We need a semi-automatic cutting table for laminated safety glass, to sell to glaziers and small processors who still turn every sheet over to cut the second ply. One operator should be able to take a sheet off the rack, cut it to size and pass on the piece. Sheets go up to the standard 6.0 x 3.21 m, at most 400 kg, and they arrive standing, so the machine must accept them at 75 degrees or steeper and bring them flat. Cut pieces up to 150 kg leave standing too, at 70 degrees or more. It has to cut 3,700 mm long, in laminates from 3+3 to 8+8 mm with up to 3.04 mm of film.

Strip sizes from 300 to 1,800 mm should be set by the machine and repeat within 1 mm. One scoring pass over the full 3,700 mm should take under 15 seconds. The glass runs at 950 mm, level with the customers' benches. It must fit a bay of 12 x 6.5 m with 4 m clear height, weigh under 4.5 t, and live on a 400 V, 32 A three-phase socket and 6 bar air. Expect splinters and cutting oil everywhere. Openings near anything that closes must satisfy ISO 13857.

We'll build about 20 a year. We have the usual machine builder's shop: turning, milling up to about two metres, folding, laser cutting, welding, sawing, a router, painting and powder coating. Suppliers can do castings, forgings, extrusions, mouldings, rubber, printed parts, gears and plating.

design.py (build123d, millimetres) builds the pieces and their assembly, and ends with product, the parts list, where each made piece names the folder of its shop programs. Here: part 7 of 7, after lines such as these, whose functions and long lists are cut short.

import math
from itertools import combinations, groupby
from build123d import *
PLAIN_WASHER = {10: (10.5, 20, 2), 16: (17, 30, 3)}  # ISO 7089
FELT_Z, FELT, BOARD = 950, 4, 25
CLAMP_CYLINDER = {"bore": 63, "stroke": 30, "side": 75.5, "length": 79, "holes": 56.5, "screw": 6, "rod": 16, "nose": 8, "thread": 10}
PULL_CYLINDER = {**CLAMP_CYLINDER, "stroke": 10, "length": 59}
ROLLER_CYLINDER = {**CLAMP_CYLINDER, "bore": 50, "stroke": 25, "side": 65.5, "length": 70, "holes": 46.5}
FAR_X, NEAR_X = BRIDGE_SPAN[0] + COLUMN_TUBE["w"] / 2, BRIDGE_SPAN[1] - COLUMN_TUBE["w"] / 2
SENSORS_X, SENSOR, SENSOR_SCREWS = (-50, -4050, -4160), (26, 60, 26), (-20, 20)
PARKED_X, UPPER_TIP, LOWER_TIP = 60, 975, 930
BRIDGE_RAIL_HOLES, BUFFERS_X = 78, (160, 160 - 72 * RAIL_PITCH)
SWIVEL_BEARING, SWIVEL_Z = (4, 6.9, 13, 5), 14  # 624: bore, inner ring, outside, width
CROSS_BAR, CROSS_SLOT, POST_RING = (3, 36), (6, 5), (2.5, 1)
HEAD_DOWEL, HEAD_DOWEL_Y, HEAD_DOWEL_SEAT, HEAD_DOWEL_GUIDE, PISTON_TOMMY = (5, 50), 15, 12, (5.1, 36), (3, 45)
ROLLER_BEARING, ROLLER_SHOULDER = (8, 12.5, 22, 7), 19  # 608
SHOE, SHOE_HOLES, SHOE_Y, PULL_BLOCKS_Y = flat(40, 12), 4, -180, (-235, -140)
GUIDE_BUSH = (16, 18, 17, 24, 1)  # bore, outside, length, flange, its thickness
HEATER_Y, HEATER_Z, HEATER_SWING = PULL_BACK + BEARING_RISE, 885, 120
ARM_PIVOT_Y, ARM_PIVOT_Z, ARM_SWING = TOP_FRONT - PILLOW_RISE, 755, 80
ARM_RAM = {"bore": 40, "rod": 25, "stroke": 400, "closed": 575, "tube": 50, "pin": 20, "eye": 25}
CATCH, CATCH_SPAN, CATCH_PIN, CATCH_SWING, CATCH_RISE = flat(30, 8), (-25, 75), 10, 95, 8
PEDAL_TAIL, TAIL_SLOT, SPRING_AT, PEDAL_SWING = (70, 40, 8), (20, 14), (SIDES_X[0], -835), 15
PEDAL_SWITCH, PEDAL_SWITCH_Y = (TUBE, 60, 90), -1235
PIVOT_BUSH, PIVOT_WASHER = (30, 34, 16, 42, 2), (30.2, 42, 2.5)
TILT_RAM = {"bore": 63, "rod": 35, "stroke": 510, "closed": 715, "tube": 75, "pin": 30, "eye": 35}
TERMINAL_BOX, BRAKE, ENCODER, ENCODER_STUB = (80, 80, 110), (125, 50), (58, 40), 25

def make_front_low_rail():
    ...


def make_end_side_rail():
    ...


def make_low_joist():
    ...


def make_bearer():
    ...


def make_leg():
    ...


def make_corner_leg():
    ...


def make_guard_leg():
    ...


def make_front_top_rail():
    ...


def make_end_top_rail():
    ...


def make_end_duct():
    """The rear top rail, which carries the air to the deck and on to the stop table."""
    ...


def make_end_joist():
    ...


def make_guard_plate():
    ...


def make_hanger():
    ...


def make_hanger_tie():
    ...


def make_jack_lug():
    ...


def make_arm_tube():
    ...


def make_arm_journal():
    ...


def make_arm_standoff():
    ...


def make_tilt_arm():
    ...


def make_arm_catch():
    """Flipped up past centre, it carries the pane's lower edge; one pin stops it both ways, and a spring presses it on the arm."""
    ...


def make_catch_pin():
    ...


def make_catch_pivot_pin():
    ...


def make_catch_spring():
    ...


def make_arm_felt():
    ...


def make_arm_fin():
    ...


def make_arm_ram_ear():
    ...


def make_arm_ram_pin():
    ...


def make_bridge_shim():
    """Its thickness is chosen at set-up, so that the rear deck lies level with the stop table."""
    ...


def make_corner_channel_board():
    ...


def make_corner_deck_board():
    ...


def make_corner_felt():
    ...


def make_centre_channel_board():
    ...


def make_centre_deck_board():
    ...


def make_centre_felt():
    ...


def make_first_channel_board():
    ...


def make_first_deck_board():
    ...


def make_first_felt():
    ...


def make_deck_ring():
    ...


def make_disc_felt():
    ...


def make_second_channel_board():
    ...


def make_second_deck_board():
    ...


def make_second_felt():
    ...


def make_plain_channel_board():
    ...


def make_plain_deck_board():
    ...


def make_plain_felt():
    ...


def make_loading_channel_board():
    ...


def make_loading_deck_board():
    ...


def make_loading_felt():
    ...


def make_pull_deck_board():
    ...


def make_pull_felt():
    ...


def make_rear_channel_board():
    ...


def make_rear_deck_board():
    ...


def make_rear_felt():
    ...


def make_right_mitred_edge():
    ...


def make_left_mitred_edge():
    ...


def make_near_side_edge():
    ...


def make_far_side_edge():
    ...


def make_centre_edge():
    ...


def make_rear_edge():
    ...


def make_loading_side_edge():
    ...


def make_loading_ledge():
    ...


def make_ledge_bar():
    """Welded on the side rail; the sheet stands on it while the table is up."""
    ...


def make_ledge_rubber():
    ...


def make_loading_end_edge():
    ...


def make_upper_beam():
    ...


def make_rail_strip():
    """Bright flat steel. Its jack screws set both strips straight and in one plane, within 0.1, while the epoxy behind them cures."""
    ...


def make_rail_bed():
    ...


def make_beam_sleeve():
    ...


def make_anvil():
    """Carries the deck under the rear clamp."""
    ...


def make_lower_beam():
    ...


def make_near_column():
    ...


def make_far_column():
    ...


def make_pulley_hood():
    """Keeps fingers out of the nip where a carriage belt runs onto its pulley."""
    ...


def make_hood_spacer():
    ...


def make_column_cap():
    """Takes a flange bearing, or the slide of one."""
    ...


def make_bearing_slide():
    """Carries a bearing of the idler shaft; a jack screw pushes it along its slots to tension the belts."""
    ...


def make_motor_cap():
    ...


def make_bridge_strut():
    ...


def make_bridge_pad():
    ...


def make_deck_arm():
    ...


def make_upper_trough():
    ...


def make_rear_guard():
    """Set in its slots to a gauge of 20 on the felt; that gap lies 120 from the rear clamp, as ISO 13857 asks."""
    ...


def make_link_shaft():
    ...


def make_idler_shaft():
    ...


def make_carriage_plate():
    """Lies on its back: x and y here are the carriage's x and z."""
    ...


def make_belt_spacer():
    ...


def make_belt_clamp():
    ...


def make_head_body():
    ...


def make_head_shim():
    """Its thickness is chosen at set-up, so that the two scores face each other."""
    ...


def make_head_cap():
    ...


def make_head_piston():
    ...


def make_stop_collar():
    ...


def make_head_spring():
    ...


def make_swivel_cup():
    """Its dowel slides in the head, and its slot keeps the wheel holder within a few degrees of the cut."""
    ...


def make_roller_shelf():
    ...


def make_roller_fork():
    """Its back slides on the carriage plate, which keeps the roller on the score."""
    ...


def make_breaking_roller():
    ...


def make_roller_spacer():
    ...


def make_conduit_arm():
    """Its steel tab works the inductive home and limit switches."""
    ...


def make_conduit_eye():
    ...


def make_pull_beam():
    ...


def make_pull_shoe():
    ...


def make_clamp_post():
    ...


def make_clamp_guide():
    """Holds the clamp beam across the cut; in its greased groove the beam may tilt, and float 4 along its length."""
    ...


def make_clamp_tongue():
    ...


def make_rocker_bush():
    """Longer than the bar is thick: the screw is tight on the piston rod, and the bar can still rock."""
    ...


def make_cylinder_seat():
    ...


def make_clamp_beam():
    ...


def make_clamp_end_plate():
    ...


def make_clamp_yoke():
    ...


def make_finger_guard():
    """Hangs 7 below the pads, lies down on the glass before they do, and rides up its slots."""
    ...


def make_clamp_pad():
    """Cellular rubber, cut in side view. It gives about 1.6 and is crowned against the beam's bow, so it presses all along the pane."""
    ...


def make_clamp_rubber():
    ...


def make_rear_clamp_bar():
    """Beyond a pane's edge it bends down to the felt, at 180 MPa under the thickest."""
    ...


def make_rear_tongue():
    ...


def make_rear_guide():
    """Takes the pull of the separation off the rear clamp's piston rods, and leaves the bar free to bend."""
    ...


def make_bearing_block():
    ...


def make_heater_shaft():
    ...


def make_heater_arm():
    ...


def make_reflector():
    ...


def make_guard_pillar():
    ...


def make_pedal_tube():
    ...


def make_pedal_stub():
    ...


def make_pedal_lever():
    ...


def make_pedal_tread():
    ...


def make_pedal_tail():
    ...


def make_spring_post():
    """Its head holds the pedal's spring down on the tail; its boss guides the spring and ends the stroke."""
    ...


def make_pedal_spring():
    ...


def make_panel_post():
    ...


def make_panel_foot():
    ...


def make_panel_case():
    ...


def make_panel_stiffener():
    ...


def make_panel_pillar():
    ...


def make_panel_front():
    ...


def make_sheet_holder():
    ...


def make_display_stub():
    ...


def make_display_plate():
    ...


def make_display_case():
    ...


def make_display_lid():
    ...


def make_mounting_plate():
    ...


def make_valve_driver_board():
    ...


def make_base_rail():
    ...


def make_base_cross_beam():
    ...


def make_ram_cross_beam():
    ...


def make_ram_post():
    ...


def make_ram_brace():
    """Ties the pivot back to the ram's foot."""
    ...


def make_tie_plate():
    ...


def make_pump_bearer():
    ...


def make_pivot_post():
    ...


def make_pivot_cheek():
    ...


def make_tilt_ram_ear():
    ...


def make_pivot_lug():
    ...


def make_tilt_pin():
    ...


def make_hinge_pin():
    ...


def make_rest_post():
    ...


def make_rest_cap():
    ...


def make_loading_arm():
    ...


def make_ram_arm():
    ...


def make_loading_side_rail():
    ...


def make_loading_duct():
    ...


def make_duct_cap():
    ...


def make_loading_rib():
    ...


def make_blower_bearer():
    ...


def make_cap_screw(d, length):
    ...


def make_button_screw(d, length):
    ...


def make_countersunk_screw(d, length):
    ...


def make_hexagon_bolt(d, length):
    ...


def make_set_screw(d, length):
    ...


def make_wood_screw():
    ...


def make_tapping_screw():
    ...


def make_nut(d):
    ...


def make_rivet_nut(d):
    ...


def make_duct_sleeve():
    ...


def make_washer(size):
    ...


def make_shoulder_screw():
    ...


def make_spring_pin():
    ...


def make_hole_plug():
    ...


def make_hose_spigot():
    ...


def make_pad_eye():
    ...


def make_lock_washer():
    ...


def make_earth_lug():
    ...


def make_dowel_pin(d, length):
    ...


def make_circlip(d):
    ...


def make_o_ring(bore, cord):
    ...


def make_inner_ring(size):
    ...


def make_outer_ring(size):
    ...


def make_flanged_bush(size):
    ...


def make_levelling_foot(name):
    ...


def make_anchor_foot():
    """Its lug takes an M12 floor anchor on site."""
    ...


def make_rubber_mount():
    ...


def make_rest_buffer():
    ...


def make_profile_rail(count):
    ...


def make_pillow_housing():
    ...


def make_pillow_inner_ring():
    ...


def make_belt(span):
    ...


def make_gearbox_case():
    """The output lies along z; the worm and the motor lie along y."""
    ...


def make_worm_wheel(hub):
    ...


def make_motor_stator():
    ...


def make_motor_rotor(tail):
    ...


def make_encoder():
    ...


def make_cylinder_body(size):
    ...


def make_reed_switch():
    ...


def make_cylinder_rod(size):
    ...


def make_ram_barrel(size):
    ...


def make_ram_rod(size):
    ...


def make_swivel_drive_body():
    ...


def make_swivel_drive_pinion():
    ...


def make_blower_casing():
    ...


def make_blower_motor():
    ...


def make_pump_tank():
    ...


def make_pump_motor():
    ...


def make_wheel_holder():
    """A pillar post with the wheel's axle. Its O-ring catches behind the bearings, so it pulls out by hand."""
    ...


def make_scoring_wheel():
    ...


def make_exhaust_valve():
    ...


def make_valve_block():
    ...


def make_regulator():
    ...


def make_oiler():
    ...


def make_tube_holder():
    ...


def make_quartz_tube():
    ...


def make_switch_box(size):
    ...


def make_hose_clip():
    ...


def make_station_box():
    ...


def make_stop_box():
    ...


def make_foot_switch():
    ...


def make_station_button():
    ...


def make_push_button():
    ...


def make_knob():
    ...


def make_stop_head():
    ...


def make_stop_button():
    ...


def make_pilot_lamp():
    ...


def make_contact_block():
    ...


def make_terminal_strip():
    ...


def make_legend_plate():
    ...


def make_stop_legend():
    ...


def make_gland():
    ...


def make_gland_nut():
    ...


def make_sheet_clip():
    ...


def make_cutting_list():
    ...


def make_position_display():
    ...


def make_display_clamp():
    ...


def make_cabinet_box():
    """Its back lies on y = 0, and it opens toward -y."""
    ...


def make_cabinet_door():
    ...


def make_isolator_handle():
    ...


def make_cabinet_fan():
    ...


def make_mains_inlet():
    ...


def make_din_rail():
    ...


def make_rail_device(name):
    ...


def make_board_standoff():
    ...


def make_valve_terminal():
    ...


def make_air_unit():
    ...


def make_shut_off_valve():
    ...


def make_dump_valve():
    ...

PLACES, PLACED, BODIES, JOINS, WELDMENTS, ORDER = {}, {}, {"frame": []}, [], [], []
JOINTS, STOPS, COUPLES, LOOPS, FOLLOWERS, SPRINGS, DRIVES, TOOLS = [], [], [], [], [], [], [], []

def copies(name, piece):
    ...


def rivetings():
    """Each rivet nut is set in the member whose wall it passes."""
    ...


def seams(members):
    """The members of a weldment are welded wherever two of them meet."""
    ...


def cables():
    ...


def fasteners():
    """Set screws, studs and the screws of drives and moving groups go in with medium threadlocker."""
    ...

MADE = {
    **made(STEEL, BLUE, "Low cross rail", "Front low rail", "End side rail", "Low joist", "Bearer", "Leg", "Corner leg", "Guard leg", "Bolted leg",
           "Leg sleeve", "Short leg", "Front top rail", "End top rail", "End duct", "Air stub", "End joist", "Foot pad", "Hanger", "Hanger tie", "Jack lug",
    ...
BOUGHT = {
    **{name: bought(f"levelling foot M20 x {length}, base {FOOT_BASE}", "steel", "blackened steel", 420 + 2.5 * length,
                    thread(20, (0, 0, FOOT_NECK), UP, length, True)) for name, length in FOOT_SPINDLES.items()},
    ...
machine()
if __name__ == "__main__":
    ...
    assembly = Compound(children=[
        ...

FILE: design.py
        *copies("Guard pillar", make_guard_pillar()),  # Guard pillar
        *copies("Pull beam", make_pull_beam()),  # Pull beam
        *copies("Pull shoe", make_pull_shoe()),  # Pull shoe
        *copies("Clamp post", make_clamp_post()),  # Clamp post
        *copies("Cylinder seat", make_cylinder_seat()),  # Cylinder seat
        *copies("Pull rail", make_profile_rail(SHOE_HOLES)),  # Pull rail
        *copies("Pull deck board", make_pull_deck_board()),  # Pull deck board
        *copies("Countersunk screw M6x35", make_countersunk_screw(6, 35)),  # Countersunk screw M6x35
        *copies("Pull felt", make_pull_felt()),  # Pull felt
        *copies("Pull cylinder", make_cylinder_body(PULL_CYLINDER)),  # Pull cylinder
        *copies("Pull cylinder rod", make_cylinder_rod(PULL_CYLINDER)),  # Pull cylinder rod
        *copies("Cap screw M6x80", make_cap_screw(6, 80)),  # Cap screw M6x80
        *copies("Heater shaft", make_heater_shaft()),  # Heater shaft
        *copies("Heater arm", make_heater_arm()),  # Heater arm
        *copies("Bearing block", make_bearing_block()),  # Bearing block
        *copies("Guide bush", make_flanged_bush(GUIDE_BUSH)),  # Guide bush
        *copies("Spring pin", make_spring_pin()),  # Spring pin
        *copies("Lock washer", make_lock_washer()),  # Lock washer
        *copies("Earth lug", make_earth_lug()),  # Earth lug
        *copies("Button screw M6x12", make_button_screw(6, 12)),  # Button screw M6x12
        *copies("Reflector", make_reflector()),  # Reflector
        *copies("Tube holder", make_tube_holder()),  # Tube holder
        *copies("Cap screw M4x12", make_cap_screw(4, 12)),  # Cap screw M4x12
        *copies("Quartz heater tube", make_quartz_tube()),  # Quartz heater tube
        *copies("Cap screw M6x55", make_cap_screw(6, 55)),  # Cap screw M6x55
        *copies("Swivel drive", make_swivel_drive_body()),  # Swivel drive
        *copies("Swivel drive pinion", make_swivel_drive_pinion()),  # Swivel drive pinion
        *copies("Clamp guide", make_clamp_guide()),  # Clamp guide
        *copies("Light barrier", make_switch_box(SENSOR)),  # Light barrier
        *copies("Clamp cylinder", make_cylinder_body(CLAMP_CYLINDER)),  # Clamp cylinder
        *copies("Clamp cylinder rod", make_cylinder_rod(CLAMP_CYLINDER)),  # Clamp cylinder rod
        *copies("Reed switch", make_reed_switch()),  # Reed switch
        *copies("Cap screw M6x90", make_cap_screw(6, 90)),  # Cap screw M6x90
        *copies("Washer M10", make_washer(PLAIN_WASHER[10])),  # Washer M10
        *copies("Clamp beam", make_clamp_beam()),  # Clamp beam
        *copies("Clamp end plate", make_clamp_end_plate()),  # Clamp end plate
        *copies("Clamp tongue", make_clamp_tongue()),  # Clamp tongue
        *copies("Clamp yoke", make_clamp_yoke()),  # Clamp yoke
        *copies("Display stub", make_display_stub()),  # Display stub
        *copies("Display plate", make_display_plate()),  # Display plate
        *copies("Clamp pad", make_clamp_pad()),  # Clamp pad
        *copies("Finger guard", make_finger_guard()),  # Finger guard
        *copies("Shoulder screw", make_shoulder_screw()),  # Shoulder screw
        *copies("Pad eye", make_pad_eye()),  # Pad eye
        *copies("Button screw M5x10", make_button_screw(5, 10)),  # Button screw M5x10
        *copies("Hose clip", make_hose_clip()),  # Hose clip
        *copies("Display case", make_display_case()),  # Display case
        *copies("Cable gland", make_gland()),  # Cable gland
        *copies("Gland nut", make_gland_nut()),  # Gland nut
        *copies("Display lid", make_display_lid()),  # Display lid
        *copies("Position display", make_position_display()),  # Position display
        *copies("Display clamp", make_display_clamp()),  # Display clamp
        *copies("Tapping screw 2.9x9.5", make_tapping_screw()),  # Tapping screw 2.9x9.5
        *copies("Rocker bush", make_rocker_bush()),  # Rocker bush
        *copies("Cap screw M10x30", make_cap_screw(10, 30)),  # Cap screw M10x30
        *copies("Bridge shim", make_bridge_shim()),  # Bridge shim
        *copies("Lower beam", make_lower_beam()),  # Lower beam
        *copies("Bridge pad", make_bridge_pad()),  # Bridge pad
        *copies("Deck arm", make_deck_arm()),  # Deck arm
        *copies("Bridge strut", make_bridge_strut()),  # Bridge strut
        *copies("Anvil", make_anvil()),  # Anvil
        *copies("Upper beam", make_upper_beam()),  # Upper beam
        *copies("Beam sleeve", make_beam_sleeve()),  # Beam sleeve
        *copies("Near column", make_near_column()),  # Near column
        *copies("Far column", make_far_column()),  # Far column
        *copies("Column cap", make_column_cap()),  # Column cap

        *copies("Motor cap", make_motor_cap()),  # Motor cap
        *copies("Panel post", make_panel_post()),  # Panel post
        *copies("Panel foot", make_panel_foot()),  # Panel foot
        *copies("Rear clamp bar", make_rear_clamp_bar()),  # Rear clamp bar
        *copies("Rear tongue", make_rear_tongue()),  # Rear tongue
        *copies("Button screw M10x30", make_button_screw(10, 30)),  # Button screw M10x30
        *copies("Rear guide", make_rear_guide()),  # Rear guide
        *copies("Clamp rubber", make_clamp_rubber()),  # Clamp rubber
        *copies("Cap screw M8x20", make_cap_screw(8, 20)),  # Cap screw M8x20
        *copies("Hole plug", make_hole_plug()),  # Hole plug
        *copies("Carriage switch", make_switch_box(SENSOR)),  # Carriage switch
        *copies("Upper trough", make_upper_trough()),  # Upper trough
        *copies("Cap screw M6x110", make_cap_screw(6, 110)),  # Cap screw M6x110
        *copies("Nut M6", make_nut(6)),  # Nut M6
        *copies("Rivet nut M6", make_rivet_nut(6)),  # Rivet nut M6
        *copies("Rear channel board", make_rear_channel_board()),  # Rear channel board
        *copies("Rear deck board", make_rear_deck_board()),  # Rear deck board
        *copies("Countersunk screw M6x55", make_countersunk_screw(6, 55)),  # Countersunk screw M6x55
        *copies("Rear felt", make_rear_felt()),  # Rear felt
        *copies("Rear edge", make_rear_edge()),  # Rear edge
        *copies("Wood screw 4x50", make_wood_screw()),  # Wood screw 4x50
        *copies("Hose spigot", make_hose_spigot()),  # Hose spigot
        *copies("Rear guard", make_rear_guard()),  # Rear guard
        *copies("Rail strip", make_rail_strip()),  # Rail strip
        *copies("Rail bed", make_rail_bed()),  # Rail bed
        *copies("Bridge rail", make_profile_rail(BRIDGE_RAIL_HOLES)),  # Bridge rail
        *copies("Cap screw M5x25", make_cap_screw(5, 25)),  # Cap screw M5x25
        *copies("Cap screw M5x45", make_cap_screw(5, 45)),  # Cap screw M5x45
        *copies("Carriage plate", make_carriage_plate()),  # Carriage plate
        *copies("Cap screw M5x10", make_cap_screw(5, 10)),  # Cap screw M5x10
        *copies("Head shim", make_head_shim()),  # Head shim
        *copies("Wheel holder", make_wheel_holder()),  # Wheel holder
        *copies("Scoring wheel", make_scoring_wheel()),  # Scoring wheel
        *copies("Post O-ring", make_o_ring(*POST_RING)),  # Post O-ring
        *copies("Swivel cup", make_swivel_cup()),  # Swivel cup
        *copies("Head dowel", make_dowel_pin(*HEAD_DOWEL)),  # Head dowel
        *copies("Bearing 624 inner ring", make_inner_ring(SWIVEL_BEARING)),  # Bearing 624 inner ring
        *copies("Bearing 624 outer ring", make_outer_ring(SWIVEL_BEARING)),  # Bearing 624 outer ring
        *copies("Head piston", make_head_piston()),  # Head piston
        *copies("Piston O-ring", make_o_ring(16, 2)),  # Piston O-ring
        *copies("Head body", make_head_body()),  # Head body
        *copies("Stop collar", make_stop_collar()),  # Stop collar
        *copies("Head spring", make_head_spring()),  # Head spring
        *copies("Cap O-ring", make_o_ring(20, 2)),  # Cap O-ring
        *copies("Head cap", make_head_cap()),  # Head cap
        *copies("Cap screw M4x20", make_cap_screw(4, 20)),  # Cap screw M4x20
        *copies("Quick exhaust valve", make_exhaust_valve()),  # Quick exhaust valve
        *copies("Cap screw M5x70", make_cap_screw(5, 70)),  # Cap screw M5x70
        *copies("Roller shelf", make_roller_shelf()),  # Roller shelf
        *copies("Roller cylinder", make_cylinder_body(ROLLER_CYLINDER)),  # Roller cylinder
        *copies("Roller cylinder rod", make_cylinder_rod(ROLLER_CYLINDER)),  # Roller cylinder rod
        *copies("Roller fork", make_roller_fork()),  # Roller fork
        *copies("Breaking roller", make_breaking_roller()),  # Breaking roller
        *copies("Bearing 608 inner ring", make_inner_ring(ROLLER_BEARING)),  # Bearing 608 inner ring
        *copies("Bearing 608 outer ring", make_outer_ring(ROLLER_BEARING)),  # Bearing 608 outer ring
        *copies("Roller spacer", make_roller_spacer()),  # Roller spacer
        *copies("Dowel pin", make_dowel_pin(ROLLER_BEARING[0], 50)),  # Dowel pin
        *copies("Valve block", make_valve_block()),  # Valve block
        *copies("Cap screw M5x35", make_cap_screw(5, 35)),  # Cap screw M5x35
        *copies("Pressure regulator", make_regulator()),  # Pressure regulator
        *copies("Conduit arm", make_conduit_arm()),  # Conduit arm
        *copies("Edge sensor", make_switch_box(SENSOR)),  # Edge sensor
        *copies("Drip oiler", make_oiler()),  # Drip oiler
        *copies("Conduit eye", make_conduit_eye()),  # Conduit eye
        *copies("Bearing slide", make_bearing_slide()),  # Bearing slide
        *copies("Link shaft", make_link_shaft()),  # Link shaft
        *copies("Idler shaft", make_idler_shaft()),  # Idler shaft
        *copies("Carriage worm wheel", make_worm_wheel(0)),  # Carriage worm wheel
        *copies("Carriage motor rotor", make_motor_rotor(ENCODER_STUB)),  # Carriage motor rotor
        *copies("Carriage motor stator", make_motor_stator()),  # Carriage motor stator
        *copies("Carriage gearbox case", make_gearbox_case()),  # Carriage gearbox case
        *copies("Carriage encoder", make_encoder()),  # Carriage encoder
        *copies("Carriage belt", make_belt(NEAR_X - FAR_X)),  # Carriage belt
        *copies("Belt spacer", make_belt_spacer()),  # Belt spacer
        *copies("Belt clamp", make_belt_clamp()),  # Belt clamp
        *copies("Pulley hood", make_pulley_hood()),  # Pulley hood
        *copies("Hood spacer", make_hood_spacer()),  # Hood spacer
        *copies("Panel case", make_panel_case()),  # Panel case
        *copies("Panel stiffener", make_panel_stiffener()),  # Panel stiffener
        *copies("Panel pillar", make_panel_pillar()),  # Panel pillar
        *copies("Button screw M6x16", make_button_screw(6, 16)),  # Button screw M6x16
        *copies("Sheet holder", make_sheet_holder()),  # Sheet holder
        *copies("Cutting list", make_cutting_list()),  # Cutting list
        *copies("Sheet clip", make_sheet_clip()),  # Sheet clip
        *copies("Terminal strip", make_terminal_strip()),  # Terminal strip
        *copies("Panel front", make_panel_front()),  # Panel front
        *copies("Legend plate", make_legend_plate()),  # Legend plate
        *copies("Stop legend", make_stop_legend()),  # Stop legend
        *copies("Pilot lamp", make_pilot_lamp()),  # Pilot lamp
        *copies("Pilot lamp block", make_contact_block()),  # Pilot lamp block
        *copies("Push button", make_push_button()),  # Push button
        *copies("Push button block", make_contact_block()),  # Push button block
        *copies("Red push button", make_push_button()),  # Red push button
        *copies("Red push button block", make_contact_block()),  # Red push button block
        *copies("Timer knob", make_knob()),  # Timer knob
        *copies("Timer knob block", make_contact_block()),  # Timer knob block
        *copies("Emergency stop", make_stop_button()),  # Emergency stop
        *copies("Emergency stop block", make_contact_block()),  # Emergency stop block
        *copies("Hexagon bolt M12x30", make_hexagon_bolt(12, 30)),  # Hexagon bolt M12x30
        *copies("Pedal tube", make_pedal_tube()),  # Pedal tube
        *copies("Pedal stub", make_pedal_stub()),  # Pedal stub
        *copies("Pedal lever", make_pedal_lever()),  # Pedal lever
        *copies("Pedal tread", make_pedal_tread()),  # Pedal tread
        *copies("Pedal tail", make_pedal_tail()),  # Pedal tail
        *copies("Rivet nut M8", make_rivet_nut(8)),  # Rivet nut M8
        *copies("Pedal spring", make_pedal_spring()),  # Pedal spring
        *copies("Spring post", make_spring_post()),  # Spring post
        *copies("Rivet nut M5", make_rivet_nut(5)),  # Rivet nut M5
        *copies("Pedal switch", make_switch_box(PEDAL_SWITCH)),  # Pedal switch
        *copies("Cabinet", make_cabinet_box()),  # Cabinet
        *copies("Mounting plate", make_mounting_plate()),  # Mounting plate
        *copies("Top-hat rail", make_din_rail()),  # Top-hat rail
        *copies("Isolator", make_rail_device("Isolator")),  # Isolator
        *copies("Power supply", make_rail_device("Power supply")),  # Power supply
        *copies("Inverter", make_rail_device("Inverter")),  # Inverter
        *copies("Control breaker", make_rail_device("Control breaker")),  # Control breaker
        *copies("Main breaker", make_rail_device("Main breaker")),  # Main breaker
        *copies("Safety relay", make_rail_device("Safety relay")),  # Safety relay
        *copies("Controller", make_rail_device("Controller")),  # Controller
        *copies("Heater breaker", make_rail_device("Heater breaker")),  # Heater breaker
        *copies("Main contactor", make_rail_device("Main contactor")),  # Main contactor
        *copies("Heater relay", make_rail_device("Heater relay")),  # Heater relay
        *copies("Earth terminal", make_rail_device("Earth terminal")),  # Earth terminal
        *copies("Table contactor", make_rail_device("Table contactor")),  # Table contactor
        *copies("Board standoff", make_board_standoff()),  # Board standoff
        *copies("Valve driver board", make_valve_driver_board()),  # Valve driver board
        *copies("Button screw M3x8", make_button_screw(3, 8)),  # Button screw M3x8
        *copies("Mains inlet", make_mains_inlet()),  # Mains inlet
        *copies("Cabinet door", make_cabinet_door()),  # Cabinet door
        *copies("Cabinet fan", make_cabinet_fan()),  # Cabinet fan
        *copies("Isolator handle", make_isolator_handle()),  # Isolator handle
        *copies("Valve terminal", make_valve_terminal()),  # Valve terminal
        *copies("Dump valve", make_dump_valve()),  # Dump valve
        *copies("Air service unit", make_air_unit()),  # Air service unit
        *copies("Shut-off valve", make_shut_off_valve()),  # Shut-off valve
        *copies("First channel board", make_first_channel_board()),  # First channel board
        *copies("First deck board", make_first_deck_board()),  # First deck board
        *copies("Countersunk screw M6x65", make_countersunk_screw(6, 65)),  # Countersunk screw M6x65
        *copies("First felt", make_first_felt()),  # First felt
        *copies("Second channel board", make_second_channel_board()),  # Second channel board
        *copies("Second deck board", make_second_deck_board()),  # Second deck board
        *copies("Second felt", make_second_felt()),  # Second felt
        *copies("Plain channel board", make_plain_channel_board()),  # Plain channel board
        *copies("Plain deck board", make_plain_deck_board()),  # Plain deck board
        *copies("Plain felt", make_plain_felt()),  # Plain felt
        *copies("Deck ring", make_deck_ring()),  # Deck ring
        *copies("Disc felt", make_disc_felt()),  # Disc felt
        *copies("Foot switch", make_foot_switch()),  # Foot switch
        *copies("Duct sleeve", make_duct_sleeve()),  # Duct sleeve
        *copies("Front low rail", make_front_low_rail()),  # Front low rail
        *copies("End side rail", make_end_side_rail()),  # End side rail
        *copies("Low joist", make_low_joist()),  # Low joist
        *copies("Bearer", make_bearer()),  # Bearer
        *copies("Arm ram ear", make_arm_ram_ear()),  # Arm ram ear
        *copies("Corner leg", make_corner_leg()),  # Corner leg
        *copies("Guard leg", make_guard_leg()),  # Guard leg
        *copies("Leg", make_leg()),  # Leg
        *copies("End duct", make_end_duct()),  # End duct
        *copies("End top rail", make_end_top_rail()),  # End top rail
        *copies("Front top rail", make_front_top_rail()),  # Front top rail
        *copies("Hanger", make_hanger()),  # Hanger
        *copies("Hanger tie", make_hanger_tie()),  # Hanger tie
        *copies("Jack lug", make_jack_lug()),  # Jack lug
        *copies("End joist", make_end_joist()),  # End joist
        *copies("Long levelling foot", make_levelling_foot("Long levelling foot")),  # Long levelling foot
        *copies("Rubber mount", make_rubber_mount()),  # Rubber mount
        *copies("Blower casing", make_blower_casing()),  # Blower casing
        *copies("Blower motor", make_blower_motor()),  # Blower motor
        *copies("Hexagon bolt M8x16", make_hexagon_bolt(8, 16)),  # Hexagon bolt M8x16
        *copies("Power pack tank", make_pump_tank()),  # Power pack tank
        *copies("Power pack motor", make_pump_motor()),  # Power pack motor
        *copies("Corner channel board", make_corner_channel_board()),  # Corner channel board
        *copies("Corner deck board", make_corner_deck_board()),  # Corner deck board
        *copies("Corner felt", make_corner_felt()),  # Corner felt
        *copies("Right mitred edge", make_right_mitred_edge()),  # Right mitred edge
        *copies("Near side edge", make_near_side_edge()),  # Near side edge
        *copies("Left mitred edge", make_left_mitred_edge()),  # Left mitred edge
        *copies("Far side edge", make_far_side_edge()),  # Far side edge
        *copies("Centre channel board", make_centre_channel_board()),  # Centre channel board
        *copies("Centre deck board", make_centre_deck_board()),  # Centre deck board
        *copies("Centre felt", make_centre_felt()),  # Centre felt
        *copies("Centre edge", make_centre_edge()),  # Centre edge
        *copies("Arm tube", make_arm_tube()),  # Arm tube
        *copies("Arm journal", make_arm_journal()),  # Arm journal
        *copies("Arm standoff", make_arm_standoff()),  # Arm standoff
        *copies("Tilt arm", make_tilt_arm()),  # Tilt arm
        *copies("Arm fin", make_arm_fin()),  # Arm fin
        *copies("Catch pin", make_catch_pin()),  # Catch pin
        *copies("Arm felt", make_arm_felt()),  # Arm felt
        *copies("Arm catch", make_arm_catch()),  # Arm catch
        *copies("Catch spring", make_catch_spring()),  # Catch spring
        *copies("Catch pivot pin", make_catch_pivot_pin()),  # Catch pivot pin
        *copies("Pillow block", make_pillow_housing()),  # Pillow block
        *copies("Pillow block ring", make_pillow_inner_ring()),  # Pillow block ring
        *copies("Set screw M8x8", make_set_screw(8, 8)),  # Set screw M8x8
        *copies("Hexagon bolt M10x50", make_hexagon_bolt(10, 50)),  # Hexagon bolt M10x50
        *copies("Arm ram barrel", make_ram_barrel(ARM_RAM)),  # Arm ram barrel
        *copies("Arm ram rod", make_ram_rod(ARM_RAM)),  # Arm ram rod
        *copies("Arm ram pin", make_arm_ram_pin()),  # Arm ram pin
        *copies("Circlip 20", make_circlip(20)),  # Circlip 20
        *copies("Guard plate", make_guard_plate()),  # Guard plate
        *copies("Button station", make_station_box()),  # Button station
        *copies("Station button", make_station_button()),  # Station button
        *copies("Hexagon bolt M12x180", make_hexagon_bolt(12, 180)),  # Hexagon bolt M12x180
        *copies("Nut M12", make_nut(12)),  # Nut M12
        *copies("Base cross beam", make_base_cross_beam()),  # Base cross beam
        *copies("Ram cross beam", make_ram_cross_beam()),  # Ram cross beam
        *copies("Base rail", make_base_rail()),  # Base rail
        *copies("Tie plate", make_tie_plate()),  # Tie plate
        *copies("Pump bearer", make_pump_bearer()),  # Pump bearer
        *copies("Pivot post", make_pivot_post()),  # Pivot post
        *copies("Ram post", make_ram_post()),  # Ram post
        *copies("Ram brace", make_ram_brace()),  # Ram brace
        *copies("Pivot cheek", make_pivot_cheek()),  # Pivot cheek
        *copies("Tilt ram ear", make_tilt_ram_ear()),  # Tilt ram ear
        *copies("Rest post", make_rest_post()),  # Rest post
        *copies("Rest cap", make_rest_cap()),  # Rest cap
        *copies("Anchor foot", make_anchor_foot()),  # Anchor foot
        *copies("Rest buffer", make_rest_buffer()),  # Rest buffer
        *copies("Emergency stop box", make_stop_box()),  # Emergency stop box
        *copies("Emergency stop head", make_stop_head()),  # Emergency stop head
        *copies("Tilt ram barrel", make_ram_barrel(TILT_RAM)),  # Tilt ram barrel
        *copies("Tilt ram rod", make_ram_rod(TILT_RAM)),  # Tilt ram rod
        *copies("Tilt pin", make_tilt_pin()),  # Tilt pin
        *copies("Circlip 30", make_circlip(30)),  # Circlip 30
        *copies("Loading duct", make_loading_duct()),  # Loading duct
        *copies("Duct cap", make_duct_cap()),  # Duct cap
        *copies("Loading rib", make_loading_rib()),  # Loading rib
        *copies("Loading side rail", make_loading_side_rail()),  # Loading side rail
        *copies("Ledge bar", make_ledge_bar()),  # Ledge bar
        *copies("Blower bearer", make_blower_bearer()),  # Blower bearer
        *copies("Loading arm", make_loading_arm()),  # Loading arm
        *copies("Ram arm", make_ram_arm()),  # Ram arm
        *copies("Pivot lug", make_pivot_lug()),  # Pivot lug
        *copies("Loading channel board", make_loading_channel_board()),  # Loading channel board
        *copies("Loading deck board", make_loading_deck_board()),  # Loading deck board
        *copies("Loading felt", make_loading_felt()),  # Loading felt
        *copies("Loading ledge", make_loading_ledge()),  # Loading ledge
        *copies("Loading end edge", make_loading_end_edge()),  # Loading end edge
        *copies("Loading side edge", make_loading_side_edge()),  # Loading side edge
        *copies("Ledge rubber", make_ledge_rubber()),  # Ledge rubber
        *copies("Pivot washer", make_washer(PIVOT_WASHER)),  # Pivot washer
        *copies("Hinge pin", make_hinge_pin()),  # Hinge pin
    ])

    product = {
        "name": "Laminated glass cutting table with fixed bridge",
        "yearly": 20,
        "pieces": {**MADE, **BOUGHT, **fasteners()},
        "bodies": BODIES,
        "joins": JOINS + list(rivetings()) + [seam for members in WELDMENTS for seam in seams(members)],
        "joints": JOINTS,
        "stops": STOPS,
        "loops": LOOPS,
        "couples": COUPLES,
        "followers": FOLLOWERS,
        "springs": SPRINGS,
        "drives": DRIVES,
        "tools": TOOLS,
        # 400 V, 32 A: CEE inlet, isolator, main breaker C32, two main contactors. From these:
        #   breaker C6 - two inverters 1.7 A - stop motor and carriage motor; breaker C20 with 30 mA trip - two-pole solid state relay - heater, 19 A;
        #   four starters, each with its own breaker - two blowers, 6 A, and two pumps, 4.8 A. Each lead has an earth core and a gland of its own.
        #   The PLC keeps blowers and pumps off while it heats, so the machine draws 25 A at most.
        # 24 V, 10 A: control breaker C6 and power supply, for PLC, safety relays, light barrier, display and fan.
        #   PLC inputs: both encoders, panel buttons and knob, yellow station, pedal (the pale cable), foot switches, home and limit switches.
        #   Inputs of the valve terminal: reed switches, heater parked, air pressure. The edge sensor's lead runs in the upper conduit.
        # 24 V through the first safety relay: dump valve 0.17 A, main contactors, and the PLC's outputs: stop brake 0.8 A, hydraulic valves,
        #   the carriages' valves, starters, heater relay, pilot lamp. Through the second too: the driver board's seven valves, 85 mA each.
        #   Five emergency stops lie in series in both channels of the first relay. It drops this rail, the 400 V and the inverters' safe torque inputs.
        #   The light barrier along the front clamp opens the second relay; it is muted once the reed switches find the clamps on the glass.
        #   Both tilts are hold-to-run; the carriages run only while the heater is parked; the heads go down only between the edges that the sensor finds.
        # Air, 6 bar: shut-off valve, service unit, dump valve, valve terminal, two hoses a cylinder; each conduit carries air and its valves' leads.
        #   The dump valve vents every drive. Only the clamps' lift lines are fed ahead of it, behind check valves: at a stop the clamps open and stay up.
        "cables": cables(),
        "order": ORDER,
        "show": [
            {"move": {"stop carriage": 600, "stop lift": 25, "pedal": PEDAL_SWING, "loading tilt": 45}, "seconds": 1},
            {"move": {"loading tilt": 0, "pedal": 0, "upper carriage": -270}, "seconds": 0.8},
            {"move": {"front clamp": 20, "rear clamp": 18, "upper head": 13, "lower head": FELT_Z - LOWER_TIP, "stop lift": 0}, "seconds": 0.4},
            {"move": {"upper carriage": -3950}, "seconds": 1.3},
            {"move": {"upper head": 0, "lower head": 0, "upper breaker": 13, "lower breaker": FELT_Z - LOWER_TIP}, "seconds": 0.2},
            {"move": {"upper carriage": 0}, "seconds": 1.1},
            {"move": {"upper breaker": 0, "lower breaker": 0, "heater": HEATER_SWING}, "seconds": 0.4},
            {"move": {"separation": 10}, "seconds": 0.3},
            {"move": {"heater": 0, "separation": 0, "front clamp": 0, "rear clamp": 0, "right catch": CATCH_SWING, "left catch": CATCH_SWING}, "seconds": 0.4},
            {"move": {"tilt arms": ARM_SWING, "stop carriage": 0}, "seconds": 1},
        ],
        "carries": [{"on": ["First felt-1", "Second felt-1", "Plain felt-1", "Plain felt-2"], "newtons": 3900}],
        "spec": {"grams": 3400000, "volts": 400, "watts": 18900, "hot": {"Quartz heater tube-1": 700}},
    }
